We make control boards for heaters, ovens and small motors, and we need an electromagnetic relay to solder onto them.
A transistor on the board drives its coil, and the relay closes one separate mains circuit.

1. Load: 16 A resistive at 250 V AC or 30 V DC. The circuit is closed only while the coil is fed and opens by itself.
2. Life: 100,000 operations at full load.
3. Control: 12 V DC ±10 %, at most 0.65 W at 12 V. At 20 °C it closes by 8.4 V and opens before the voltage has fallen to 1.2 V.
4. Insulation between control and load side: at least 8 mm through air and over surfaces, and 5,000 V AC for one minute.
5. Board: 1.6 mm thick, with six 1.3 mm holes in three rows at 0, 5 and 25 mm. The two holes of a row are 7.5 mm apart. The first two rows carry the load, the last the coil. Pins show 1.5 to 3 mm below the board.
6. Space: 15 mm wide, 29 mm above the board, and no more than 3.5 mm beyond either outer row.
7. It is wave soldered. Flux must not climb in along the pins, and warm air must get out.
8. Surroundings: indoors, -40 to 70 °C. Knocks in handling must not unseat anything that moves. Plastic parts meet UL 94 V-0.
9. Inspectors must see the contacts without opening the relay. Returned relays must open without cutting.
10. Volume: 5,000,000 a year from an automatic line.
11. Means: we are an electromechanical component maker with stamping, moulding of thermoplastics and thermosets, turning, cold heading, plating, winding, welding, soldering, dispensing and automated assembly. Suppliers cover heat treatment, sintering, casting, springs, magnets, wire, contacts and resins.

The designer's answer:

Heights are from the board; x runs along the relay from its middle, positive toward the coil pins.

**What the brief fixes**

1. *Two sides, 8 mm apart.* The load rows lie at x = -12.7 and -7.7, the coil row at 12.3. Everything magnetic belongs at the coil end and everything live at the other. Only a push may cross.

2. *Little power.* 0.65 W must close the contacts, press them together and bend the return spring. Every newton at the contacts has to be earned by the magnet.

**Standing the magnet up**

3. *An upright coil beside upright blades.* A lying magnet would have 22.5 mm between the moving blade's row and the inside of an end wall at the space limit. Some 7 mm of that goes to insulation, leaving 15.5 mm. This magnet needs about 22.6 mm from yoke to open armature. A shorter, fatter coil would have longer turns and need more power for the same ampere-turns. Upright, the magnet fits under a roof at 25.5 mm.

4. *A plastic card carries the push.* The alternative is a contact on the armature, behind an insulating block. That block would need 8 mm of surface, would add moving mass, and the load current would need a flexible lead. With a card, both blades stand on their own pins.

**Getting 0.57 W to do the work**

5. *Winding.* 3,000 turns of 0.075 mm wire give 254 ohms: 12 / 254 = 47 mA, 142 ampere-turns, 0.57 W. The same turns in 0.08 mm wire would take 0.65 W and leave no tolerance. In 0.071 mm wire they would give about 127 ampere-turns and a fifth less pull.

6. *Iron.* Yoke, core and armature are low-carbon magnetic iron, annealed and nickel plated. The 3.6 mm core ends in a 6.7 mm pole head, which has 3.5 times the shank's area and so pulls harder across the open gap of 0.79 mm.

7. *A hinge without a pin.* A pin would need bearings and play. Instead a V coined in the armature's bend rocks on the yoke's outer top edge. Ears on the yoke hold it sideways with 0.2 mm a side, and a bronze spring presses it home with an estimated 0.5 N.

8. *No sticking.* The armature closes half a degree past level onto the pole's far rim, which leaves a thin wedge of air over the pole and about 0.04 mm at the yoke. Iron then meets iron only at that rim and the hinge edge. At rest its tail lies on the spring's bronze root, which keeps iron off iron there.

**From 6 degrees to a pressed contact**

9. *Stroke.* The card's heel sits 7.55 mm below the hinge, so a swing of 6 degrees moves it 0.82 mm.

10. *Leverage.* The moving leaf is pushed 10.9 mm above its root and carries its contact at 16.6 mm. A cantilever loaded there moves 1 + 1.5 × 5.7 / 10.9 = 1.78 times as far at the contact. The 0.90 mm gap closes after about 0.51 mm of card travel.

11. *Overtravel.* The remaining 0.31 mm bends both leaves. It amounts to 0.55 mm at the contacts, against 0.6 mm of silver tin oxide on the two faces together. The contact force should be about 0.35 N.

12. *The leaf.* It is 7.4 × 0.15 mm, in spring-hard bronze C50715. The card's 1.1 N gives (1.1 × 10.9 - 0.35 × 16.6) / (7.4 × 0.15² / 6) ≈ 220 MPa at the root. This low-tin grade has 35 % of copper's conductivity, which keeps the leaf cooler than common phosphor bronze would.

13. *Balance.* At the armature the blades should resist with about 1 N mm open and 9 closed, and the magnet should give 2.9 and 19 at 12 V.

**Seeking 8 mm in a 7 mm gap**

14. Armature leg and moving leaf are only 7.0 mm apart in a straight line. The base's barrier rises to 17.6 mm, and the cover's partition hangs to 8 mm just in front of it, so they overlap by 9.6 mm. Both are slotted for the card, and the card's 10.4 × 8.6 mm shield covers the crossing.

**How each piece is made at five million a year**

- Base, bobbin and card: injection moulded in glass-filled V-0 PBT, which stays stiff through soldering. They need draft, and ribs in place of thick sections.
- Cover: injection moulded in clear V-0 polycarbonate, so the contacts can be seen. Its 1.05 mm walls let this deep shell fill in our presses.
- Yoke and armature: stamped in progressive dies, then restruck for studs and V. Inside radii are half the thickness.
- Core: cold headed, which gives head, shank and tail without cutting.
- Leaves and hinge spring: stamped from hard strip, with inside radii of twice the thickness.
- Fixed blade and moving terminal: stamped from hard copper C15100, 0.3 mm thick.
- Coil pins: stamped from brass and tinned.
- Bought: bimetal contact rivets, enamelled wire, solder and V-0 epoxy. Annealing is bought as a service.

**Order of assembly**

1. Rivet the contacts to their blades, and upset the terminal's studs over the moving blade.
2. Press both into the base. Barbs hold them, and a crush rib sets each against an upright wall.
3. Slide in the card, tilted, until its hook drops in front of the barrier.
4. Press the coil pins into the bobbin with their posts folded outward. Wind, wrap and dip the ends, then raise the posts.
5. Upset the yoke's studs over the hinge spring, stand the bobbin on the yoke, insert the core and stake its tail.
6. Press the magnet into the base. Hold the spring's tip back and lay the armature on the yoke's edge.
7. Set gap, overtravel and return force by bending the blades at their cranks.
8. Snap on the cover, pour and cure the epoxy round the pins, and test.

**Check against the brief**

1. Load: to be tested. The leaf should warm by about 30 K at 16 A. The 0.90 mm gap must also stretch a DC arc until it dies, which is the harder duty. The contact is drawn open at rest, and the leaves should reopen it when the coil is off; the same test must show that they do.
2. Life: to be tested.
3. Control: power met at 0.57 W against 0.65 W, provided each coil measures at least 12² / 0.65 = 222 ohms. Closing by about 7.5 V and opening at about 2.5 V are estimates, to be tested. On a 10.8 V supply the coil may reach about 130 °C before it fails to close (10.8 / 7.5 = 1.44 times the cold resistance). The anneal matters: without it the relay would close only at about 9 V and miss the target, so each annealed batch is checked magnetically before assembly.
4. Insulation: distance missed once play and tolerances count. It is about 8.2 mm, on the paths round the card's shield with the relay closed. The margin is only 0.2 mm, and the card's sideways play of about 0.2 mm alone uses it up. Before release the shield must grow until 8 mm remains with play and tolerances at their worst; its size has to be worked out, with room to slide in past the base's wings, and it will add a little moving mass. The model still has the 10.4 × 8.6 mm shield. The 5,000 V is to be tested.
5. Board: met. Rows lie at 0, 5 and 25 mm with 7.5 mm across. The widest pin is 1.04 mm over its diagonal, for a 1.3 mm hole, and pins show 4 - 1.6 = 2.4 mm, within 1.5 to 3 mm.
6. Space: met at about 13.2 mm wide where the lugs spring the cover's walls out (limit 15), and 25.5 mm high (limit 29). The body reaches 1.8 and 2.2 mm beyond the outer rows (limit 3.5).
7. Soldering: to be tested. Epoxy closes the pin holes and a 0.6 mm vent in the roof lets air out. The cover's seam isn't sealed, so the relay can't be washed by immersion.
8. Surroundings: V-0 isn't shown yet. The mouldings and the epoxy are specified in V-0 grades, but a grade keeps its class only down to a listed thickness. The cover's walls are 1.05 mm, the card's shield is 0.8 mm and the base's end lips are thinner still. Each grade must be listed V-0 at its part's thinnest wall, or that wall must grow. Temperature and knocks are to be tested; a boss under the roof stands about 0.35 mm above the resting armature to catch it.
9. Inspection and opening: met. The cover is clear, and a notch under each lug takes a tool to prise it off.
10. Volume: every piece we make comes off a hard tool. Line rate to be tested.

One hazard outside these targets stays open. The base's end walls are cut down to low lips so that they fill, which leaves only about 2.5 mm from a live blade through the seam to the outside. Board designers must keep control circuits and any earthed or touchable metal away from that end. Before release, either the end seam gets a longer lap or the buyer confirms that their boards can keep clear; that answer isn't in yet.

design.py (build123d, millimetres) builds the pieces and their assembly, and ends with product, the parts list, where each made piece names the folder of its shop programs. Its other words: bodies: what moves as one, the first standing still; joins: how the copies of a body hold; joints: a tree, each at 0 in the pose drawn; flexible: thin and springy; stops: copies that meet at the end of a range; followers: pushed along until they touch; springs: their two ends; cables: drawn only; order: each copy with the way it comes from, and how far; show: about six seconds of the product at work; set: formed after fitting; in_place: wound, tied or threaded where it sits; limbs: a latch, tab or flap that bends as part of its piece; yearly: how many are made in a year; spec: the ratings, loads, sizes and flows of such a product; turn: leaves its place by turning.

FILE: design.py
"""Board-mounted power relay: 12 V DC coil, one normally open 16 A contact. Heights (_Z) are above the board."""
from math import atan, cos, degrees, pi, radians, sin, tan

from build123d import *


LENGTH, HEIGHT = 29, 25.5
WIDTH = 13  # this and every other size across the relay (_W, _Y)
DRAFT, ROOT_R = 0.5, 0.2  # of the mouldings' walls and inside corners
BITE = 0.15  # of a barb into plastic, a side
CRUSH, CRUSH_R = 0.08, 0.8  # of a round rib that metal is pressed past, and its radius
PLAY, FIT = 0.2, 0.05  # of what moves and of what is pushed together, a side

# Board face: the standard 5 mm pinning of 16 A board relays, six holes of 1.3
PIN_L, PIN_Y, POINT_L = 4, 3.75, 0.8
FIXED_X = -12.7
MOVING_X, COIL_PIN_X = FIXED_X + 5, FIXED_X + 25
PIN_T, LOAD_PIN_W, COIL_PIN_W = 0.3, 1, 0.5

# Base
FOOT_L, FOOT_W, FOOT_Z = 0.9, 2, 0.3
LEDGE_Z, DECK_Z = 3.9, 6
DECK_L, DECK_W, WING_X = 26.8, 10.7, -2.8  # inside the cover's walls and partition
LIP_Z = 4.8  # the thin end walls that lap the cover's seam won't fill any higher
STEP_X, STEP_L, STEP_Z = -7.9, 3.2, 5.4
RIM_X, RIM_Z, SHROUD_X, SHROUD_Z = 8.8, 6.4, 3.4, 14.8
WING_Z, WING_H = 9, 3
BARRIER_X, BARRIER_T, BARRIER_Z, GUSSET_Z, RIB_L = -2.2, 1.1, 17.6, 15.6, 1.4
CATCH_X, LUG_L, LUG_H, LUG_LAND, LUG_OUT = 0.2, 4.1, 2.5, 1, 0.55
LUG_SLOPE, LUG_SPRING = 30, 0.1  # its underside keeps the cover's wall sprung so far, and so draws the cover down
NOTCH_X, NOTCH_L, NOTCH_W, NOTCH_Z = -0.9, 1.6, 1.6, 3.3
POCKET_X, POCKET_L, POCKET_W, POCKET_Y = -10.6, 1, 3.8, 2.5
SEAM_X, SEAM_L, SEAM_STEP = 1.5, 15.6, 0.05  # the panel that the mould's slide leaves on each side
FLOOR_Z, THROAT_W, ROOM_W, ROOM_X, ROOM_END = 1.7, 8.1, 9.3, 4.6, 13.05  # room for the magnet
GROOVE_L, GROOVE_W, GROOVE_Z = 1.9, 9, 5  # the yoke's grooves, at their drafted mouth
GRIP_T, GRIP_Y, GRIP_Z = 0.35, 4.1, 8  # a narrow rib in each, which a barb cuts without spreading the shroud
FOOT_RIB_XS = 5.8, 8.6  # ribs in the solid band grip the yoke's foot
SLOT_L, SLOT_W, SLOT_RIB_Z = 0.9, 8.9, 4.2  # slots for the fixed blade and the terminal, at their mouth
HOLLOW_X, HOLLOW_L, HOLLOW_W, HOLLOW_Z = -3.9, 3.2, 8.8, 5  # coring from below
WELL_W, WELL_H, FUNNEL_H = 10, 0.4, 0.5  # wells for the epoxy, and the lead-in of the pin holes
LOAD_HOLE, COIL_HOLE = (PIN_T + 2 * FIT, LOAD_PIN_W + 2 * FIT), (PIN_T + 4 * FIT, COIL_PIN_W + 4 * FIT)
CONTACT_WELL_X, CONTACT_WELL_L, COIL_WELL_L = (FIXED_X + MOVING_X) / 2, 6.2, 2

# Cover
WALL, PARTITION_T = 1.05, 1.3  # thick enough to fill
HEADROOM_X, HEADROOM_L, HEADROOM_W = 10.2, 2.2, 7.6  # in the roof, over the armature's tip
PARTITION_X, PARTITION_Z, CORNER_R = -3.6, 8, 0.35
WINDOW_L, WINDOW_H, SILL_Z = 4.6, 2.7, DECK_Z
EAR_RIB_Z = 24.2  # clear of the yoke's ears
ROOF_RIBS = (-1.8, 0.8, 1.4, 22.4), (0.8, 1, 2.6, EAR_RIB_Z)  # beside the hinge, over the ears: x, length, reach, lower end
BOSS_X, BOSS_D, BOSS_H = 2.1, 1.2, 0.6
VENT_X, VENT_D, GATE_X, GATE_D, DIMPLE_D = 0.8, 0.6, 10.8, 1, 3.6

# Magnet
YOKE_X, YOKE_T, YOKE_W, YOKE_STEP_Z, EAR_Z = 0.2, 1.6, 8.5, 18.1, 23.9
CORE_X, POLE_Z, POLE_D, POLE_T = 7.45, 22.3, 6.7, 0.4
CORE_D, CORE_HOLE_D, CORE_TAIL_D, STAKE_D, STAKE_H = 3.6, 2.8, 2.7, 3.8, 0.4
YOKE_R, YOKE_FOOT_L, YOKE_FOOT_W, TOE_X, TOE_W = 0.8, 12.4, 7.4, 10.3, 5.1  # the toe keys the bobbin
YOKE_EDGE_Y, YOKE_BARB_Z, EAR_CHAMFER = 4.35, 6.5, (0.4, 0.7)
STUD_Y, STUD_Z = 2.1, 10
YOKE_STUD = dict(blank_d=1.2, d=1.3, upset_d=1.8, upset_h=0.2)  # as pushed out, the spring's hole, its head
CORE_Z = FLOOR_Z + YOKE_T
PIP_D, PIP_H = 0.5, 0.15
BOBBIN_Z = CORE_Z + PIP_H
BOBBIN_H = POLE_Z - POLE_T - BOBBIN_Z
FLANGE_D, FLANGE_T, FLANGE_RIM = 10.5, 0.8, 0.6  # thick enough to fill
FLANGE_W, TUBE_D, LOWER_D, LOWER_W, LOWER_T = 10, 5.3, 9.2, 8.8, 1
LEAD_X, LEAD_W, LEAD_H = 3.15, 0.5, 0.3  # groove for the winding's inner end
SOCKET_FROM, SOCKET_TO = COIL_PIN_X - 1.5, COIL_PIN_X + 0.5
WINDING_D, WINDING_Z, WIRE_D = 8.6, BOBBIN_Z + LOWER_T, 0.09  # its 3000 turns fill 69 % of the window
RIDGES = 80
COIL_PIN_R, POST_Z, POST_L, POST_LEAN, BEAD_D, BEAD_H = 0.3, 7.9, 2, 6, 0.7, 1.3
PIN_BITE, PIN_BARB_Z, COLLAR_W, COLLAR_ZS, FOLD_Z = 0.12, 2.6, 1.1, (3.1, 3.6), 4.2

# Armature; the yoke's edge bears in a V coined into its bend, and stays a residual gap under the upper leg
ARM_T, ARM_L, ARM_W, ARM_CHAMFER, NECK_W, LEG_W = 0.9, 10.8, 8.8, 2, 5.1, 3.2
ARM_R = 0.45  # inside of the bend, before it is coined
SWING, ARM_BEND = 6, 80
CHEEK_W, CHEEK_FROM, CHEEK_TO = 7.6, -0.6, -2.6
LEG_L, KNEE_BEND, TAIL_L, FORK_W, FORK_FROM = 8.4, 24, 1.5, 1.3, -6.4  # knee and forked tail
RESIDUAL_GAP, EDGE_RELIEF = 0.05, 0.3
POLE_DROP = 0.1  # it closes past level, onto the pole's far rim, where the pole's height hardly changes the stroke
EDGE_Z = POLE_Z + POLE_DROP - RESIDUAL_GAP
TILT = SWING - degrees(atan(POLE_DROP / (CORE_X + POLE_D / 2 - YOKE_X)))

# Hinge spring, blades and contacts
SPRING_T, SPRING_R, SPRING_W, SPRING_TIP_W, SPRING_Z = 0.15, 0.3, 7.6, 2.4, 24.1
SPRING_TAPER_Z, OPENING_W, OPENING_Z = 20.9, 4, 19.8
ROOT_ZS, SLIT_W = (8, 14), 0.8  # the spring's two roots
FIXED_W, TAB_Z, RELIEF_W, RELIEF_Z = 6, 8, 0.5, 6.6
FIXED_R = 0.6
MOVING_T, MOVING_R, MOVING_W, MOVING_LEAN = 0.15, 0.3, 7.4, 1
TERMINAL_TAB_W, TERMINAL_TAB_Z = 0.4, 6  # it is pressed in by a tab on each side of the leaf
TERMINAL_Z, MOVING_FOOT_Z, TERMINAL_STUD_Y, TERMINAL_STUD_Z = 5, 2.2, 2.3, 3.6
TERMINAL_STUD = dict(blank_d=1.1, d=1.2, upset_d=1.6, upset_h=0.1)
BLADE_Z = 24.1
BLADE_CHAMFER, CONTACT_Z = 0.4, 21.6
SPRING_PRELOAD, MOVING_PRELOAD = 13, 1.8  # degrees that these two are bent further than they sit
CONTACT_D, FIXED_HEAD, MOVING_HEAD, DOME_H, UPSET_D, UPSET_H = 3.2, 1.05, 0.6, 0.1, 2.7, 0.65
RIVET_D, BLADE_BARB_Z = 1.6, 2.7

# Card
NOSE_Z, NOSE_D, NOSE_L, EYE_D, SHOULDER_T = 16.15, 1.1, 4.25, 1.4, 1.2
SHIELD_W, SHIELD_H, SHIELD_Z, SHIELD_BEVEL = 8.6, 10.4, 14.8, (1.2, 0.25)
CARD_X, SHIELD_T = -5.3, 0.8  # clear of the partition and thick enough to fill
WEB_T, WEB_H, WEB_Z, WEB_CHAMFER = 0.9, 4.9, 15.45, (2.6, 2.1)
STEM_H, STEM_Z = 3.6, 13.6
TONGUE_L, SKID_PLAY, HOOK_L, HOOK_H = 0.6, 0.05, 3, 0.4
PUSH_Z, HEEL_Z = 15.9, 14.8  # in line with the closed armature's push, so that the card's pitch costs no stroke

# Corners of the stampings' outlines
IRON_CORNER, SPRING_CORNER, BLADE_CORNER, PIN_CORNER = 0.4, 0.3, 0.15, 0.1


def climb(start, *legs):
    """Middle line (x, z) of an upright strip; each leg is its lean toward +x and the height where it ends."""
    path = [start]
    for lean, top in legs:
        x, z = path[-1]
        path.append((x + (top - z) * tan(radians(lean)), top))
    return path


def onward(point, length, angle):
    return point[0] + length * cos(radians(angle)), point[1] + length * sin(radians(angle))


def pair(x, y):
    return (x, -y), (x, y)


def pin_point(y, width):
    """One edge of a board pin's point, from its tip upward."""
    return [(y + width / 4, -PIN_L), (y + width / 2, POINT_L - PIN_L)]


def barb(y, z, bite=BITE):
    """A tooth on an edge that is pressed downward: a ramp, its crest at z, and a steep back."""
    return [(y, z - 4 * bite), (y + bite, z), (y, z + 2 * bite)]


def leaf_edge(width, root):
    return [(width / 2, root), (width / 2, BLADE_Z - BLADE_CHAMFER), (width / 2 - BLADE_CHAMFER, BLADE_Z)]


# Middle lines (x, z) of the bent strips
FIXED_PATH = climb((0, -PIN_L), (0, 7.5), (60, 8.45), (0, BLADE_Z))
MOVING_PATH = climb(((PIN_T + MOVING_T) / 2, MOVING_FOOT_Z), (0, 5.3), (-19, 8.3), (MOVING_LEAN, BLADE_Z))
TERMINAL_PATH = climb((0, -PIN_L), (0, TERMINAL_TAB_Z))
COIL_PIN_PATH = climb((0, -PIN_L), (0, 5.8), (-POST_LEAN, POST_Z))
FOLDED_PIN_PATH = [(0, -PIN_L), (0, FOLD_Z), (POST_Z - FOLD_Z + 0.2, FOLD_Z)]  # the same pin while the coil is wound
SPRING_PATH = climb((-SPRING_T / 2, ROOT_ZS[0]), (0, 17.1), (-45, 18.75), (6, 22.2), (44, SPRING_Z))
YOKE_PATH = [(YOKE_T / 2, EAR_Z), (YOKE_T / 2, FLOOR_Z + YOKE_T / 2), (YOKE_FOOT_L, FLOOR_Z + YOKE_T / 2)]
ELBOW = onward((-ARM_T / 2 / sin(radians(ARM_BEND)), 0), (RESIDUAL_GAP + ARM_T / 2) / sin(radians(ARM_BEND)), ARM_BEND)
KNEE = onward(ELBOW, LEG_L, 180 + ARM_BEND)
TAIL = onward(KNEE, TAIL_L, 180 + ARM_BEND + KNEE_BEND)
ARM_PATH = [(ARM_L, ELBOW[1]), ELBOW, KNEE, TAIL]

# Half outlines (y, z) of the strips, seen along the relay
HAFT_Y, EAR_Y = PIN_Y + LOAD_PIN_W / 2, NECK_W / 2 + PLAY
BLADE_FOOT = [(PIN_Y - LOAD_PIN_W / 2, FLOOR_Z), *pin_point(PIN_Y, -LOAD_PIN_W)[::-1], *pin_point(PIN_Y, LOAD_PIN_W),
              *barb(HAFT_Y, BLADE_BARB_Z, BITE + FIT)]
FIXED_HALF = [*BLADE_FOOT, (HAFT_Y, TAB_Z), (FIXED_W / 2 + RELIEF_W, TAB_Z), (FIXED_W / 2 + RELIEF_W, RELIEF_Z),
              *leaf_edge(FIXED_W, RELIEF_Z)]
MOVING_HALF = [(CRUSH_R, SLOT_RIB_Z), (CRUSH_R, MOVING_FOOT_Z), *leaf_edge(MOVING_W, MOVING_FOOT_Z)]  # astride the slot's rib
TERMINAL_HALF = [*BLADE_FOOT, (HAFT_Y, TERMINAL_TAB_Z), *[(HAFT_Y - TERMINAL_TAB_W, z) for z in (TERMINAL_TAB_Z, TERMINAL_Z)]]
COIL_PIN_HALF = [*pin_point(0, COIL_PIN_W), *barb(COIL_PIN_W / 2, PIN_BARB_Z, PIN_BITE), (COIL_PIN_W / 2, COLLAR_ZS[0]),
                 *[(COLLAR_W / 2, z) for z in COLLAR_ZS], (COIL_PIN_W / 2, COLLAR_ZS[1]), (COIL_PIN_W / 2, POST_Z)]
SPRING_HALF = [(OPENING_W / 2, OPENING_Z), (OPENING_W / 2, ROOT_ZS[1]), (SLIT_W / 2, ROOT_ZS[1]), (SLIT_W / 2, ROOT_ZS[0]),
               (SPRING_W / 2, ROOT_ZS[0]), (SPRING_W / 2, SPRING_TAPER_Z), (SPRING_TIP_W / 2, SPRING_TAPER_Z + 0.7),
               (SPRING_TIP_W / 2, SPRING_Z + SPRING_T / 2)]
YOKE_HALF = [(YOKE_FOOT_W / 2, GROOVE_Z), *barb(GRIP_Y, YOKE_BARB_Z),
             (GRIP_Y, GRIP_Z + 0.3), (YOKE_EDGE_Y, GRIP_Z + 0.8), (YOKE_EDGE_Y, YOKE_STEP_Z),
             (YOKE_W / 2, YOKE_STEP_Z + 0.3), (YOKE_W / 2, EAR_Z), (EAR_Y, EAR_Z),
             (EAR_Y, EDGE_Z + 3 * EDGE_RELIEF), (EAR_Y + EDGE_RELIEF, EDGE_Z - EDGE_RELIEF), (EAR_Y - 3 * EDGE_RELIEF, EDGE_Z)]
LEG_HALF = [(FORK_W / 2, FORK_FROM), (FORK_W / 2, TAIL[1]), (LEG_W / 2, TAIL[1]), (LEG_W / 2, CHEEK_TO),
            (CHEEK_W / 2, CHEEK_TO), (CHEEK_W / 2, CHEEK_FROM), (NECK_W / 2, CHEEK_FROM)]
# and (x, y) of the armature's upper leg and the yoke's foot, seen from above
PLATE_HALF = [(YOKE_T + 2 * PLAY, NECK_W / 2), (YOKE_T + 2 * PLAY, ARM_W / 2), (ARM_L - ARM_CHAMFER, ARM_W / 2),
              (ARM_L, ARM_W / 2 - ARM_CHAMFER)]
TOE_HALF = [(TOE_X - 1.1, YOKE_FOOT_W / 2), (TOE_X, TOE_W / 2), (YOKE_FOOT_L, TOE_W / 2)]

# The card's shoulder reaches the moving blade, and its heel the armature's leg, which leans further as it closes
LEAF = Location((MOVING_X + MOVING_PATH[-1][0], 0, BLADE_Z), (0, MOVING_LEAN, 0))
SHOULDER_L = CARD_X - (LEAF * Pos(MOVING_T / 2, 0, PUSH_Z - BLADE_Z)).position.X
HINGE = Location((YOKE_X, 0, EDGE_Z), (0, -TILT, 0))
LEG_SLOPES = radians(ARM_BEND + TILT), radians(ARM_BEND + TILT - SWING)
HEEL_XS = [YOKE_X - (EDGE_Z - HEEL_Z) / tan(slope) - ARM_T / sin(slope) for slope in LEG_SLOPES]
HEEL_L, STROKE = HEEL_XS[0] - CARD_X, HEEL_XS[0] - HEEL_XS[1]


def side_view(path, thickness, radius):
    """Section of a strip that is bent along a middle line."""
    with BuildSketch(Plane.XZ) as side:
        with BuildLine():
            FilletPolyline(path, radius=radius + thickness / 2)
        trace(line_width=thickness)
    return side.sketch


def end_view(half, corner):
    """Outline of an upright strip, with rounded corners."""
    with BuildSketch(Plane.YZ) as end:
        Polygon(*half, *[(-y, z) for y, z in reversed(half)], align=None)
        fillet(end.vertices(), corner)
    return end.sketch


def top_view(half, corner):
    """Outline of a level leg, which starts square at its root."""
    with BuildSketch() as top:
        Polygon(*[(x, -y) for x, y in half], *reversed(half), align=None)
        fillet(top.vertices().sort_by(Axis.X)[2:], corner)
    return top.sketch


def block(length, width, start, end, *centres, draft=DRAFT, radius=0, mode=Mode.ADD):
    """Extrudes a rectangle at each centre from one height to another; it narrows that way by the draft."""
    with BuildPart() as one:
        with BuildSketch():
            Rectangle(length, width)
        extrude(amount=abs(end - start), taper=draft)
        if radius:
            fillet(one.edges().sort_by(Axis.Z)[4:], radius)
    with Locations(*[(x, y, start) for x, y in centres or [(0, 0)]]):
        add(one.part, rotation=(0 if end > start else 180, 0, 0), mode=mode)


def pocket(*sizes, **form):
    block(*sizes, **form, mode=Mode.SUBTRACT)


def crush_ribs(top, *centres):
    """Round ribs that stand on the base's floor, with a ramp at the top."""
    with BuildPart() as rib:
        with BuildSketch():
            Circle(CRUSH_R)
        extrude(amount=top - FLOOR_Z)
        chamfer(rib.edges().sort_by(Axis.Z)[-1], 0.4, 0.7, reference=rib.faces().sort_by(Axis.Z)[-1])
    with Locations(*[(x, y, FLOOR_Z) for x, y in centres]):
        add(rib.part)


def through(x, y, z):
    """A pair of places whose z runs along the relay."""
    return [Location((x, side, z), (0, 90, 0)) for side in (-y, y)]


def rivet_tail(d, grip, upset_d, upset_h, blank_d=None):
    """A shank that points down through a grip and is upset there; its blank is a plain rod of the same volume."""
    with BuildPart() as tail:
        with BuildSketch():
            Circle((blank_d or d) / 2)
        extrude(amount=-(grip * d ** 2 + upset_h * upset_d ** 2) / blank_d ** 2 if blank_d else -grip)
        if not blank_d:
            with BuildSketch(Plane.XY.offset(-grip)):
                Circle(upset_d / 2)
            extrude(amount=-upset_h)
    return tail.part


def studs(places, thickness, grip, staked, blank_d, **sizes):
    """Studs that a larger punch pushes out of a plate, from behind; they are upset over a leaf."""
    stud = rivet_tail(grip=grip, **sizes, blank_d=None if staked else blank_d)
    punch_d = blank_d + 0.6
    with Locations(*places):
        add(stud)
        with Locations((0, 0, thickness)):
            Hole(punch_d / 2, stud.volume / (pi * punch_d ** 2 / 4))

def make_base():
    """Origin on the board, in the middle."""
    end, back, rib_x = DECK_L / 2, BARRIER_X + BARRIER_T, YOKE_X + YOKE_T
    with BuildPart() as base:
        # deck and shroud, whose wings reach toward the cover's partition
        with BuildSketch(Plane.XZ):
            Polygon((-end, LEDGE_Z), (end, LEDGE_Z), (end, RIM_Z), (RIM_X, RIM_Z), (SHROUD_X, SHROUD_Z), (back, SHROUD_Z),
                    (WING_X, WING_Z + WING_H), (WING_X, WING_Z), (BARRIER_X - 0.4, WING_Z), (BARRIER_X, WING_Z - 0.4),
                    (BARRIER_X, DECK_Z), (-end, DECK_Z), align=None)
        extrude(amount=WIDTH / 2, both=True)
        block(DECK_L, DECK_W, LEDGE_Z, HEIGHT, radius=CORNER_R, mode=Mode.INTERSECT)
        chamfer(base.edges().filter_by(Axis.X).group_by(Axis.Z)[-1], 0.25)
        pocket(2 * (back - WING_X), GROOVE_W, SHROUD_Z, DECK_Z, (WING_X, 0))
        # band and feet
        block(LENGTH, WIDTH, FOOT_Z, LEDGE_Z)
        with BuildSketch():
            with GridLocations(LENGTH - FOOT_L, WIDTH - FOOT_W, 2, 2):
                Rectangle(FOOT_L, FOOT_W)
        extrude(amount=FOOT_Z)
        for width, start, top in (WIDTH, FOOT_Z, LEDGE_Z), (DECK_W, LEDGE_Z, DECK_Z):
            pocket(SEAM_L, 2 * SEAM_STEP, start, top, *pair(SEAM_X, width / 2), draft=0)
        # barrier with its gussets, and the heads of the ribs behind the yoke
        with BuildPart():
            with BuildSketch(Plane.XZ):
                Polygon((BARRIER_X, DECK_Z), (YOKE_X - PLAY, DECK_Z), (YOKE_X - PLAY, GUSSET_Z), (back - 0.15, BARRIER_Z),
                        (BARRIER_X + 0.45, BARRIER_Z), (BARRIER_X + 0.1, GUSSET_Z), align=None)
                with Locations((rib_x + RIB_L / 2, SHROUD_Z)):
                    Trapezoid(RIB_L, 0.6, 70)
            extrude(amount=WIDTH / 2, both=True)
            block(DECK_L, DECK_W - 0.6, DECK_Z, HEIGHT, mode=Mode.INTERSECT)
        # room for the magnet, grooves for the yoke, slot for the card
        for x, width in (back, THROAT_W), (ROOM_X, ROOM_W):
            pocket(ROOM_END - x, width, BARRIER_Z, FLOOR_Z, ((ROOM_END + x) / 2, 0), radius=ROOT_R)
        pocket(GROOVE_L, GROOVE_W, BARRIER_Z, GROOVE_Z, (YOKE_X + YOKE_T / 2, 0))
        block(GRIP_T, GROOVE_W - 2 * GRIP_Y, GROOVE_Z, GRIP_Z, *pair(YOKE_X + YOKE_T / 2, GROOVE_W / 2), draft=0)
        for x in FOOT_RIB_XS:
            crush_ribs(CORE_Z, *pair(x, YOKE_FOOT_W / 2 - CRUSH + CRUSH_R))
        pocket(3, LEG_W + 4 * PLAY, BARRIER_Z, STEM_Z - STEM_H / 2 - SKID_PLAY, (back, 0), draft=2)
        with Locations((CORE_X, 0, FLOOR_Z)):
            Hole(STAKE_D / 2 + 0.3, STAKE_H + PLAY)
        # step and coring of the deck
        pocket(STEP_L, WIDTH, DECK_Z, STEP_Z, (STEP_X, 0))
        pocket(POCKET_L, POCKET_W, DECK_Z, FLOOR_Z, *pair(POCKET_X, POCKET_Y))
        # slots: a rib presses each haft against the upright wall, and the sloping floor leads its pins to their holes
        for x in FIXED_X, MOVING_X:
            with BuildPart(mode=Mode.SUBTRACT):
                with BuildSketch(Plane.XZ):
                    with Locations((x - PIN_T / 2, 0)):
                        Polygon((0, FLOOR_Z), (LOAD_HOLE[0], FLOOR_Z), (SLOT_L - 0.1, FLOOR_Z + FUNNEL_H), (SLOT_L, DECK_Z),
                                (0, DECK_Z), align=None)
                extrude(amount=WIDTH / 2, both=True)
                block(LENGTH, SLOT_W, DECK_Z, FLOOR_Z, draft=2, mode=Mode.INTERSECT)
            crush_ribs(SLOT_RIB_Z, (x + PIN_T / 2 - CRUSH + CRUSH_R, 0))
        # the end walls are cut down to lips
        for x, width in (-end, SLOT_W - 0.3), (end, ROOM_W - 0.6):
            pocket(1.5, width, RIM_Z, LIP_Z, (x, 0))
        # underside: coring, wells and pin holes
        pocket(HOLLOW_L, HOLLOW_W, FOOT_Z, HOLLOW_Z, (HOLLOW_X, 0), radius=2 * ROOT_R)
        for x, length in (CONTACT_WELL_X, CONTACT_WELL_L), (COIL_PIN_X, COIL_WELL_L):
            pocket(length, WELL_W, FOOT_Z, FOOT_Z + WELL_H, (x, 0), draft=0)
        for x, hole in (FIXED_X + FIT, LOAD_HOLE), (MOVING_X + FIT, LOAD_HOLE), (COIL_PIN_X, COIL_HOLE):
            pocket(*hole, FLOOR_Z, FOOT_Z, *pair(x, PIN_Y), draft=0)
        pocket(*[size + 0.65 for size in COIL_HOLE], FLOOR_Z + 0.1, FLOOR_Z - FUNNEL_H, *pair(COIL_PIN_X, PIN_Y), draft=30)
        # ramped lugs for the cover, and a notch under each to prise it off
        with BuildSketch(Plane.YZ.offset(CATCH_X)):
            root, crest, sill = DECK_W / 2 - 0.1, DECK_W / 2 + LUG_OUT, WIDTH / 2 - WALL + LUG_SPRING
            Polygon(*[(y, SILL_Z + (y - sill) * tan(radians(LUG_SLOPE))) for y in (root, crest)],
                    (crest, SILL_Z + LUG_LAND), (root, SILL_Z + LUG_H), align=None)
            mirror(about=Plane.YZ)
        extrude(amount=LUG_L / 2, both=True)
        pocket(NOTCH_L, 2 * NOTCH_W, SILL_Z, NOTCH_Z, *pair(NOTCH_X, WIDTH / 2), draft=0)
    return base.part


def make_cover():
    """Origin as the base's."""
    roof = HEIGHT - WALL
    with BuildPart() as cover:
        block(LENGTH, WIDTH, LEDGE_Z, HEIGHT, radius=CORNER_R)
        pocket(LENGTH - 2 * WALL, WIDTH - 2 * WALL, LEDGE_Z, roof, radius=CORNER_R)
        pocket(HEADROOM_L, HEADROOM_W, roof, roof + PLAY, (HEADROOM_X, 0), draft=20)
        # partition, with a slot for the card's stem
        with BuildPart() as partition:
            block(PARTITION_T, WIDTH - WALL, roof, PARTITION_Z, (PARTITION_X, 0))
            fillet(partition.edges().filter_by(Axis.Y).group_by(Axis.Z)[0], 0.45)
            pocket(2, LEG_W + 6 * PLAY, PARTITION_Z, STEM_Z + STEM_H / 2 + 2 * PLAY, (PARTITION_X, 0), draft=1.5)
        fillet(cover.edges(Select.NEW), ROOT_R)
        # ribs, and a boss that catches the armature under shock
        for x, length, reach, z in ROOF_RIBS:
            block(length, reach, roof, z, *pair(x, (DECK_W - reach) / 2))
        with BuildSketch(Plane.XY.offset(roof)):
            with Locations((BOSS_X, 0)):
                Circle(BOSS_D / 2)
        extrude(amount=-BOSS_H)
        fillet(cover.edges(Select.LAST).sort_by(Axis.Z)[0], 0.25)
        # vent, dimple for the gate, windows for the lugs
        with Locations((VENT_X, 0, HEIGHT)):
            CounterSinkHole(VENT_D / 2, VENT_D - 0.1, depth=2 * WALL)
        with BuildSketch(Plane((GATE_X, 0, HEIGHT))):
            Circle(DIMPLE_D / 2)
            Circle(GATE_D / 2, mode=Mode.SUBTRACT)
        extrude(amount=-0.1, mode=Mode.SUBTRACT)
        pocket(WINDOW_L, 3 * WALL, SILL_Z, SILL_Z + WINDOW_H, *pair(CATCH_X, WIDTH / 2), draft=0)
    return cover.part


def make_card():
    """Origin where the nose's axis meets the shield; the nose points along z, and x is up in the relay."""
    skid_z = STEM_Z - (STEM_H - WEB_T) / 2
    with BuildPart() as card:
        # upright web, shoulder with a low crest that pushes the blade, and nose
        block(WEB_H, WEB_T, 0, SHOULDER_L - 0.15, (WEB_Z - NOSE_Z, 0))
        front = card.faces().sort_by(Axis.Z)[-1]
        chamfer(front.edges().sort_by(Axis.X)[0], *WEB_CHAMFER, reference=front)
        with BuildPart() as shoulder:
            block(SHOULDER_T, LEG_W, 0, SHOULDER_L)
            for end, radius in (0, PUSH_Z - NOSE_Z + SHOULDER_T / 2 - 0.05), (-1, NOSE_Z - PUSH_Z + SHOULDER_T / 2 - 0.05):
                fillet(shoulder.edges().filter_by(Axis.Y).group_by(Axis.Z)[-1].sort_by(Axis.X)[end], radius)
        with BuildSketch():
            Circle(NOSE_D / 2)
        extrude(amount=NOSE_L)
        fillet(card.edges().sort_by(Axis.Z)[-1], 0.35)
        # shield
        with BuildSketch():
            with Locations((SHIELD_Z - NOSE_Z, 0)):
                RectangleRounded(SHIELD_H, SHIELD_W, 1.5)
        extrude(amount=-SHIELD_T)
        back = card.faces().sort_by(Axis.Z)[0]
        chamfer(back.edges(), *SHIELD_BEVEL, reference=back)
        # stem: a tongue for the armature's fork, a round heel for its leg and a skid for the barrier's slot
        block(STEM_H, WEB_T, 0, -HEEL_L - TONGUE_L, (STEM_Z - NOSE_Z, 0))
        with BuildPart() as heel:
            block(WEB_T, LEG_W, 0, -HEEL_L, (HEEL_Z - NOSE_Z, 0))
            fillet(heel.edges().filter_by(Axis.Y).group_by(Axis.Z)[0], 0.4)
        block(WEB_T, LEG_W, 0, -HEEL_L - TONGUE_L, (skid_z - NOSE_Z, 0))
        # a hook under it drops in front of the barrier, and holds the card against the blade until the armature is in
        block(2 * HOOK_H, WEB_T, 0, -HOOK_L, (STEM_Z - STEM_H / 2 - NOSE_Z, 0))
        for face in card.faces().filter_by(Plane.XY).filter_by(lambda face: face.inner_wires()):
            fillet(face.inner_wires()[0].edges(), ROOT_R)
    return card.part


def make_bobbin(crushed=True):
    """Origin on the axis, under the lower flange."""
    bore, tube, under, slit = CORE_D / 2 + FIT, TUBE_D / 2, BOBBIN_H - FLANGE_T, PIN_T + FIT / 2
    mouth = bore + BOBBIN_H / 2 * tan(radians(DRAFT))
    pin_x, sole, seat = COIL_PIN_X - CORE_X, FLOOR_Z + PLAY - BOBBIN_Z, COLLAR_ZS[0] - BOBBIN_Z
    with BuildPart() as bobbin:
        # lower flange
        with BuildSketch():
            Circle(LOWER_D / 2)
            Rectangle(SOCKET_TO - CORE_X, LOWER_W, align=(Align.MIN, Align.CENTER))
            Rectangle(LENGTH, LOWER_W, mode=Mode.INTERSECT)
            Circle(tube, mode=Mode.SUBTRACT)
        extrude(amount=LOWER_T)
        # the pins' two sockets stand astride the yoke's toe
        with BuildSketch(Plane.YZ.offset(SOCKET_FROM - CORE_X)):
            key = TOE_W / 2 + FIT
            Polygon((key, 0), (key, sole + 0.3), (key + 0.3, sole), (LOWER_W / 2, sole), (LOWER_W / 2, 0), align=None)
            mirror(about=Plane.YZ)
        extrude(amount=SOCKET_TO - SOCKET_FROM)
        pocket(slit, COIL_PIN_W + FIT / 2, 0, sole, *pair(pin_x, PIN_Y), draft=0)
        # a V on each leads the pin in and seats its collar; over its low lip the post points outward for winding
        for side in -1, 1:
            with BuildSketch(Plane.XZ.offset(side * (PIN_Y + FIT))):
                with Locations((pin_x, 0)):
                    Polygon((-slit / 2, seat), (slit / 2, seat), (0.25, seat + 0.3), (1, seat + 0.3), (1, LOWER_T), (-0.5, LOWER_T),
                            align=None)
            extrude(amount=COLLAR_W / 2 + PLAY, both=True, mode=Mode.SUBTRACT)
        # tube and top flange
        with BuildSketch(Plane.XZ):
            Polygon((mouth, 0), (tube, 0), (tube, under), (WINDING_D / 2, under), (FLANGE_D / 2, BOBBIN_H - FLANGE_RIM),
                    (FLANGE_D / 2, BOBBIN_H), (mouth, BOBBIN_H), (bore, BOBBIN_H / 2), align=None)
        revolve(axis=Axis.Z)
        roots = bobbin.edges().filter_by(GeomType.CIRCLE).filter_by(lambda edge: abs(edge.radius - tube) < 0.01)
        fillet(roots, ROOT_R)
        block(LENGTH, FLANGE_W, sole, BOBBIN_H, draft=0, mode=Mode.INTERSECT)
        pocket(LEAD_W, LOWER_W, LOWER_T, LOWER_T - LEAD_H, (LEAD_X, 0), draft=0)
        # three pips crush on the yoke as the core is staked, and hold the bobbin up against the pole head
        with BuildSketch():
            with PolarLocations(tube, 3):
                Circle(PIP_D / 2)
        extrude(amount=-PIP_H if crushed else -PIP_H - BITE, taper=30)
    return bobbin.part


def make_winding():
    """Origin on the axis, on the bobbin's lower flange."""
    height = BOBBIN_H - FLANGE_T - LOWER_T
    pitch, valley = height / RIDGES, (WINDING_D - WIRE_D) / 2
    with BuildPart() as winding:
        with BuildSketch(Plane.XZ) as section:
            with BuildLine():
                Polyline((valley, height), (TUBE_D / 2, height), (TUBE_D / 2, 0), (valley, 0))
                for i in range(RIDGES):
                    ThreePointArc((valley, i * pitch), (WINDING_D / 2, (i + 0.5) * pitch), (valley, (i + 1) * pitch))
            make_face()
            fillet(section.vertices().group_by(Axis.X)[0], ROOT_R)
        revolve(axis=Axis.Z)
    return winding.part


def make_core(staked=True):
    """Origin at the shoulder, which the staked tail clamps to the yoke's foot."""
    length = POLE_Z - POLE_T - CORE_Z
    with BuildPart() as core:
        with BuildSketch():
            Circle(CORE_D / 2)
        extrude(amount=length)
        with BuildSketch(Plane.XY.offset(length)):
            Circle(POLE_D / 2)
        extrude(amount=POLE_T)
        fillet(core.edges().sort_by(Axis.Z)[-1], 0.15)
        add(rivet_tail(CORE_HOLE_D, YOKE_T, STAKE_D, STAKE_H, None if staked else CORE_TAIL_D))
        chamfer(core.edges().sort_by(Axis.Z)[0], 0.3)
    return core.part


def make_yoke(staked=True):
    """Origin on the board, under the outer face. The corners between hinge edge and ears are relieved."""
    with BuildPart() as yoke:
        extrude(end_view([(YOKE_FOOT_W / 2, 0), *YOKE_HALF], IRON_CORNER), YOKE_T)
        extrude(top_view([(0, YOKE_FOOT_W / 2), *TOE_HALF], IRON_CORNER), GROOVE_Z)
        extrude(side_view(YOKE_PATH, YOKE_T, YOKE_R), WIDTH / 2, both=True, mode=Mode.INTERSECT)
        with BuildSketch(Plane.XZ):
            Polygon((0, EAR_Z), (0, EAR_Z - EAR_CHAMFER[1]), (EAR_CHAMFER[0], EAR_Z), align=None)
        extrude(amount=WIDTH / 2, both=True, mode=Mode.SUBTRACT)
        with Locations((CORE_X - YOKE_X, 0)):
            Hole(CORE_HOLE_D / 2)
        studs(through(0, STUD_Y, STUD_Z), YOKE_T, SPRING_T, staked, **YOKE_STUD)
    return yoke.part


def make_armature():
    """Origin at the yoke's edge, with the upper leg level."""
    with BuildPart() as armature:
        extrude(end_view([*LEG_HALF, (NECK_W / 2, 2)], IRON_CORNER), -3)
        extrude(top_view([(0, NECK_W / 2), *PLATE_HALF], IRON_CORNER), 2, both=True)
        extrude(side_view(ARM_PATH, ARM_T, ARM_R), WIDTH / 2, both=True, mode=Mode.INTERSECT)
        # the coined V, whose flanks run out at the ends of the bend
        with BuildSketch(Plane.XZ):
            ends = (ARM_R * tan(radians(ARM_BEND / 2)), RESIDUAL_GAP), onward((0, 0), ARM_R, 180 + ARM_BEND)
            Polygon(ends[0], (0, 0), ends[1], align=None)
        extrude(amount=WIDTH / 2, both=True, mode=Mode.SUBTRACT)
    return armature.part


def make_hinge_spring():
    """Origin as the yoke's."""
    with BuildPart() as spring:
        extrude(side_view(SPRING_PATH, SPRING_T, SPRING_R), WIDTH / 2, both=True)
        extrude(end_view(SPRING_HALF, SPRING_CORNER), 3, both=True, mode=Mode.INTERSECT)
        with Locations(*through(0, STUD_Y, STUD_Z)):
            Hole(YOKE_STUD["d"] / 2)
    return spring.part


def make_fixed_blade():
    """Origin on the board, between the pins."""
    with BuildPart() as blade:
        extrude(side_view(FIXED_PATH, PIN_T, FIXED_R), FIXED_W / 2, both=True)
        block(PIN_T, 2, -PIN_L, TAB_Z, *pair(0, FIXED_W / 2 + 1), draft=0)  # pins and pressing tabs stay flat
        extrude(end_view(FIXED_HALF, BLADE_CORNER), 3, both=True, mode=Mode.INTERSECT)
        with Locations(Location((FIXED_PATH[-1][0], 0, CONTACT_Z), (0, 90, 0))):
            Hole(RIVET_D / 2)
    return blade.part

def make_moving_blade():
    """Origin as its terminal's."""
    with BuildPart() as blade:
        extrude(side_view(MOVING_PATH, MOVING_T, MOVING_R), WIDTH / 2, both=True)
        extrude(end_view(MOVING_HALF, BLADE_CORNER), 3, both=True, mode=Mode.INTERSECT)
        for z, d in (CONTACT_Z, RIVET_D), (NOSE_Z, EYE_D):
            with Locations(Pos(-MOVING_X) * LEAF * Location((0, 0, z - BLADE_Z), (0, 90, 0))):
                Hole(d / 2)
        with Locations(*through(0, TERMINAL_STUD_Y, TERMINAL_STUD_Z)):
            Hole(TERMINAL_STUD["d"] / 2, depth=1)
    return blade.part


def make_moving_terminal(staked=True):
    """Carries the moving blade and backs its root across the whole width; origin on the board, between the pins."""
    with BuildPart() as terminal:
        extrude(end_view(TERMINAL_HALF, BLADE_CORNER), PIN_T / 2, both=True)
        face = [place * Rot(X=180) for place in through(PIN_T / 2, TERMINAL_STUD_Y, TERMINAL_STUD_Z)]
        studs(face, PIN_T, MOVING_T, staked, **TERMINAL_STUD)
    return terminal.part


def make_coil_pin(raised=True):
    """Origin on the board. Until it is raised, the post points away from the bobbin, under the winding's level."""
    with BuildPart() as pin:
        extrude(side_view(COIL_PIN_PATH if raised else FOLDED_PIN_PATH, PIN_T, COIL_PIN_R), 1, both=True)
        extrude(end_view(COIL_PIN_HALF, PIN_CORNER), POST_Z, both=True, mode=Mode.INTERSECT)
    return pin.part


def contact(head, grip):
    """A domed rivet, as set; origin under its head."""
    brow = (CONTACT_D / 2 - head / 6, head - DOME_H)
    with BuildPart() as rivet:
        with BuildSketch(Plane.XZ) as section:
            with BuildLine():
                Polyline((0, head), (0, 0), (CONTACT_D / 2, 0), brow)
                TangentArc((0, head), brow, tangent=(1, 0))
            make_face()
            fillet(section.vertices().sort_by(Axis.X)[-2], 0.2)
        revolve(axis=Axis.Z)
        add(rivet_tail(RIVET_D, grip, UPSET_D, UPSET_H))
        chamfer(rivet.edges().sort_by(Axis.Z)[0], 0.2)
    return rivet.part


def make_fixed_contact():
    return contact(FIXED_HEAD, PIN_T)


def make_moving_contact():
    return contact(MOVING_HEAD, MOVING_T)


def seal(length, hole, shift, pin_w, *rows):
    """Epoxy that fills a well and wicks into the narrow gap round each pin."""
    with BuildPart() as epoxy:
        block(length, WELL_W, 0, WELL_H, draft=0)
        for x in rows:
            block(*hole, FLOOR_Z - FUNNEL_H - FOOT_Z, 0, *pair(x + shift, PIN_Y), draft=0)
            pocket(PIN_T, pin_w, 0, FLOOR_Z, *pair(x, PIN_Y), draft=0)
    return epoxy.part


def make_contact_seal():
    return seal(CONTACT_WELL_L, LOAD_HOLE, FIT, LOAD_PIN_W, FIXED_X - CONTACT_WELL_X, MOVING_X - CONTACT_WELL_X)


def make_coil_seal():
    return seal(COIL_WELL_L, COIL_HOLE, 0, COIL_PIN_W, 0)


def make_solder():
    """The bead that covers a wire end, wrapped round its post; origin at the post's foot."""
    with BuildPart() as bead:
        with BuildSketch():
            Circle(BEAD_D / 2)
        extrude(amount=BEAD_H, taper=2)
        fillet(bead.edges().sort_by(Axis.Z)[-1], 0.2)
        pocket(PIN_T, COIL_PIN_W, 0, BEAD_H, draft=0)
    return bead.part


if __name__ == "__main__":
    BOARD = Location((0, 0, PIN_L))
    POST = Location((COIL_PIN_PATH[-1][0], 0, POST_Z), (0, -POST_LEAN, 0)) * Pos(0, 0, -POST_L)
    MOVING_SEAT = LEAF * Location((-MOVING_T / 2, 0, CONTACT_Z - BLADE_Z), (0, -90, 0))
    FIXED_SEAT = Location((FIXED_X + FIXED_PATH[-1][0] + PIN_T / 2, 0, CONTACT_Z), (0, 90, 0))
    coil_pin, solder = make_coil_pin(), make_solder()
    assembly = Compound(children=[
        BOARD * make_base(),  # Base-1
        BOARD * make_cover(),  # Cover-1
        BOARD * Location((YOKE_X, 0, 0)) * make_yoke(),  # Yoke-1
        BOARD * Location((CORE_X, 0, CORE_Z)) * make_core(),  # Core-1
        BOARD * Location((CORE_X, 0, BOBBIN_Z)) * make_bobbin(),  # Bobbin-1
        BOARD * Location((CORE_X, 0, WINDING_Z)) * make_winding(),  # Winding-1
        *[BOARD * Location(at) * coil_pin for at in pair(COIL_PIN_X, PIN_Y)],  # Coil pin
        *[BOARD * Location(at) * POST * solder for at in pair(COIL_PIN_X, PIN_Y)],  # Solder
        BOARD * HINGE * make_armature(),  # Armature-1
        BOARD * Location((YOKE_X, 0, 0)) * make_hinge_spring(),  # Hinge spring-1
        BOARD * Location((CARD_X, 0, NOSE_Z), (0, -90, 0)) * make_card(),  # Card-1
        BOARD * Location((MOVING_X, 0, 0)) * make_moving_blade(),  # Moving blade-1
        BOARD * Location((MOVING_X, 0, 0)) * make_moving_terminal(),  # Moving terminal-1
        BOARD * MOVING_SEAT * make_moving_contact(),  # Moving contact-1
        BOARD * Location((FIXED_X, 0, 0)) * make_fixed_blade(),  # Fixed blade-1
        BOARD * FIXED_SEAT * make_fixed_contact(),  # Fixed contact-1
        BOARD * Location((CONTACT_WELL_X, 0, FOOT_Z)) * make_contact_seal(),  # Contact seal-1
        BOARD * Location((COIL_PIN_X, 0, FOOT_Z)) * make_coil_seal(),  # Coil seal-1
    ])

# The card's stroke of 0.8 closes the gap of 0.9 after 0.5; the rest bends both leaves and presses the contacts with 0.35 N.
# The blades resist with 1 N mm at the armature when open and 9 when closed; at 12 V the magnet gives 2.9 and 19.
LEAF_Y = (FIXED_W + RELIEF_W) / 2
LEAF_ROOT = [MOVING_X + MOVING_PATH[0][0], 0, PIN_L + TERMINAL_Z]
BEND_CENTRE = (HINGE * Pos(ARM_R * tan(radians(ARM_BEND / 2)), 0, RESIDUAL_GAP - ARM_R)).position
ELBOW_BACK = onward((BEND_CENTRE.X, PIN_L + BEND_CENTRE.Z), ARM_R + ARM_T, 135)
UP, LEFT, RIGHT = [0, 0, 1], [-1, 0, 0], [1, 0, 0]
IRON, COPPER = "low-carbon magnetic iron, ASTM A848", "C15100, hard"

product = {
    "name": "Power relay",
    "yearly": 5000000,
    "pieces": {
        "Base": {"folder": "base", "material": "PBT-GF30 V0", "finish": "black plastic"},
        "Cover": {"folder": "cover", "material": "PC V0", "finish": "clear"},
        "Bobbin": {"folder": "bobbin", "material": "PBT-GF30 V0", "finish": "black plastic"},
        "Card": {"folder": "card", "material": "PBT-GF30 V0", "finish": "black plastic"},
        "Yoke": {"folder": "yoke", "material": "steel DC01", "grade": IRON, "finish": "nickel", "set": True},
        "Core": {"folder": "core", "material": "cold-heading steel C10C", "grade": IRON, "finish": "nickel", "set": True},
        "Armature": {"folder": "armature", "material": "steel DC01", "grade": IRON, "finish": "nickel"},
        "Hinge spring": {"folder": "hinge_spring", "material": "phosphor bronze", "finish": "phosphor bronze", "flexible": True},
        # the wide leaf sheds its heat into copper at both ends: 16 A warms it by 30 K (by 50 in common CuSn6)
        "Moving blade": {"folder": "moving_blade", "material": "phosphor bronze", "grade": "C50715, 35 % IACS, spring hard",
                         "finish": "copper", "flexible": True},
        "Moving terminal": {"folder": "moving_terminal", "material": "copper", "grade": COPPER, "finish": "tin", "set": True},
        "Fixed blade": {"folder": "fixed_blade", "material": "copper", "grade": COPPER, "finish": "copper", "flexible": True},
        "Moving contact": {"bought": "bimetal contact rivet 3.2 x 0.6, shank 1.5, silver tin oxide 0.3 thick on copper",
                           "material": "copper", "finish": "silver", "set": True},
        "Fixed contact": {"bought": "bimetal contact rivet 3.2 x 1.05, shank 1.5, silver tin oxide 0.3 thick on copper",
                          "material": "copper", "finish": "copper", "set": True},
        "Coil pin": {"folder": "coil_pin", "material": "brass C260", "finish": "tin", "set": True},
        "Winding": {"bought": "enamelled copper wire 0.075, class 155, wound as a coil of 3000 turns, 254 ohm, 12 V 0.57 W",
                    "material": "copper", "finish": "copper", "grams": 2.7},
        "Solder": {"bought": "lead-free tin solder", "material": "tin", "finish": "tin"},
        "Contact seal": {"bought": "epoxy potting resin, UL 94 V-0", "material": "epoxy", "finish": "black plastic"},
        "Coil seal": {"bought": "epoxy potting resin, UL 94 V-0", "material": "epoxy", "finish": "black plastic"},
    },
    "bodies": {"frame": [], "armature": ["Armature-1"], "card": ["Card-1"]},
    "joins": [
        ["Fixed contact-1", "Fixed blade-1", "stake"], ["Moving contact-1", "Moving blade-1", "stake"],
        ["Moving terminal-1", "Moving blade-1", "stake"],
        ["Fixed blade-1", "Base-1", "press"], ["Moving terminal-1", "Base-1", "press"],
        ["Coil pin-1", "Bobbin-1", "press"], ["Coil pin-2", "Bobbin-1", "press"], ["Winding-1", "Bobbin-1", "linked"],
        ["Core-1", "Yoke-1", "stake"], ["Yoke-1", "Hinge spring-1", "stake"], ["Yoke-1", "Base-1", "press"],
        ["Solder-1", "Coil pin-1", "solder"], ["Solder-2", "Coil pin-2", "solder"], ["Cover-1", "Base-1", "snap"],
        *[["Contact seal-1", copy, "glue"] for copy in ("Base-1", "Fixed blade-1", "Moving terminal-1")],
        *[["Coil seal-1", copy, "glue"] for copy in ("Base-1", "Coil pin-1", "Coil pin-2")],
    ],
    "joints": [  # the hinge has no pin: the armature rocks on the yoke's edge
        {"name": "pull", "type": "hinge", "on": "frame", "moves": "armature", "at": [YOKE_X, 0, PIN_L + EDGE_Z],
         "axis": [0, 1, 0], "range": [0, SWING]},
        {"name": "push", "type": "slide", "on": "frame", "moves": "card", "at": [BARRIER_X, 0, PIN_L + STEM_Z],
         "axis": LEFT, "range": [0, round(STROKE, 2)]},
    ],
    "limbs": [  # the leaves bend along their length, and the card bows the moving one once the contacts meet
        {"name": "moving leaf", "of": "Moving blade-1", "box": [[-3, -HAFT_Y, TERMINAL_Z], [3, HAFT_Y, HEIGHT]],
         "with": ["Moving contact-1"], "at": LEAF_ROOT, "axis": [0, -1, 0], "range": [0, 4.5]},
        {"name": "fixed leaf", "of": "Fixed blade-1", "box": [[-3, -LEAF_Y, RELIEF_Z], [3, LEAF_Y, HEIGHT]],
         "with": ["Fixed contact-1"], "at": [FIXED_X, 0, PIN_L + RELIEF_Z], "axis": [0, -1, 0], "range": [0, 1.3]},
    ],
    "stops": [{"joint": "pull", "at": 0, "between": ["Armature-1", "Hinge spring-1"]},
              {"joint": "pull", "at": SWING, "between": ["Armature-1", "Core-1"]}],
    "followers": [{"joint": "push", "between": ["Card-1", "Armature-1"], "toward": -1},
                  {"joint": "moving leaf", "between": ["moving leaf", "Card-1"], "toward": -1},
                  {"joint": "fixed leaf", "between": ["Fixed contact-1", "Moving contact-1"], "toward": -1}],
    "springs": [{"copy": "Moving blade-1", "from": ["frame", LEAF_ROOT],
                 "to": ["card", [CARD_X - SHOULDER_L, NOSE_D, PIN_L + PUSH_Z]]},
                {"copy": "Hinge spring-1", "from": ["frame", [YOKE_X, STUD_Y, PIN_L + ROOT_ZS[0]]],
                 "to": ["armature", [ELBOW_BACK[0], 0, ELBOW_BACK[1]]]}],
    # the winding's two ends; the inner one lies in the lower flange's groove, and each is wrapped round its post
    "cables": [{"d": WIRE_D, "finish": "copper", "through": [
        ["frame", [CORE_X, side * WINDING_D / 2, PIN_L + WINDING_Z + 1], RIGHT],
        ["frame", [COIL_PIN_X, side * PIN_Y, PIN_L + POST_Z - POST_L], RIGHT]]} for side in (-1, 1)],
    "order": [
        {"put": ["Base-1"]},
        {"group": "fixed", "steps": [{"put": ["Fixed blade-1"]}, {"put": ["Fixed contact-1"], "from": RIGHT, "travel": 5}]},
        {"put": ["@fixed"], "from": UP, "travel": 25},
        {"group": "moving", "steps": [
            {"put": ["Moving blade-1"]},
            {"put": ["Moving contact-1"], "from": LEFT, "travel": 5},
            {"put": ["Moving terminal-1"], "from": LEFT, "travel": 5}]},
        {"put": ["@moving"], "from": UP, "travel": 30},
        {"put": ["Card-1"], "path": [[1.9, 0, 0], [0, 0, 3], [0.45, 0, 0], [0, 0, 15]],  # tilted, until its hook drops
         "turn": {"at": [CARD_X - SHOULDER_L, 0, PIN_L + STEM_Z - STEM_H / 2], "axis": [0, -1, 0], "angle": 4}},
        {"group": "coil", "steps": [
            {"put": ["Bobbin-1"]},
            {"put": ["Coil pin-1", "Coil pin-2"], "from": UP, "travel": 28},  # their posts point outward
            {"put": ["Winding-1"], "in_place": "wound"},
            {"put": ["Solder-1", "Solder-2"], "in_place": "poured"}]},  # the posts are dipped, then raised
        {"group": "magnet", "steps": [
            {"put": ["Hinge spring-1"]},
            {"put": ["Yoke-1"], "from": RIGHT, "travel": 5},
            {"put": ["@coil"], "from": UP, "travel": 30},
            {"put": ["Core-1"], "from": UP, "travel": 25}]},
        {"put": ["@magnet"], "from": UP, "travel": 30},
        {"put": ["Armature-1"], "from": UP, "travel": 15},  # with the spring's tip held back
        # here gap, overtravel and return force are measured, and set by bending the blades at their cranks
        {"put": ["Cover-1"], "from": UP, "travel": 25},
        {"put": ["Contact seal-1", "Coil seal-1"], "in_place": "poured"},
    ],
    "show": [{"move": {"pull": angle}, "seconds": seconds} for angle in (SWING, 0) * 2 for seconds in (0.8, 0.7)],
    "spec": {"volts": 12, "watts": 0.57, "size": [LENGTH, WIDTH, PIN_L + HEIGHT], "grams": 16, "celsius": [-40, 70],
             # the drive is the magnet; its rating and the card's load are those of the closed relay
             "work": [{"drive": "pull", "by": "motor", "out": "push", "travel": 0.8, "newtons": 1.1, "rated": 19}]},
}
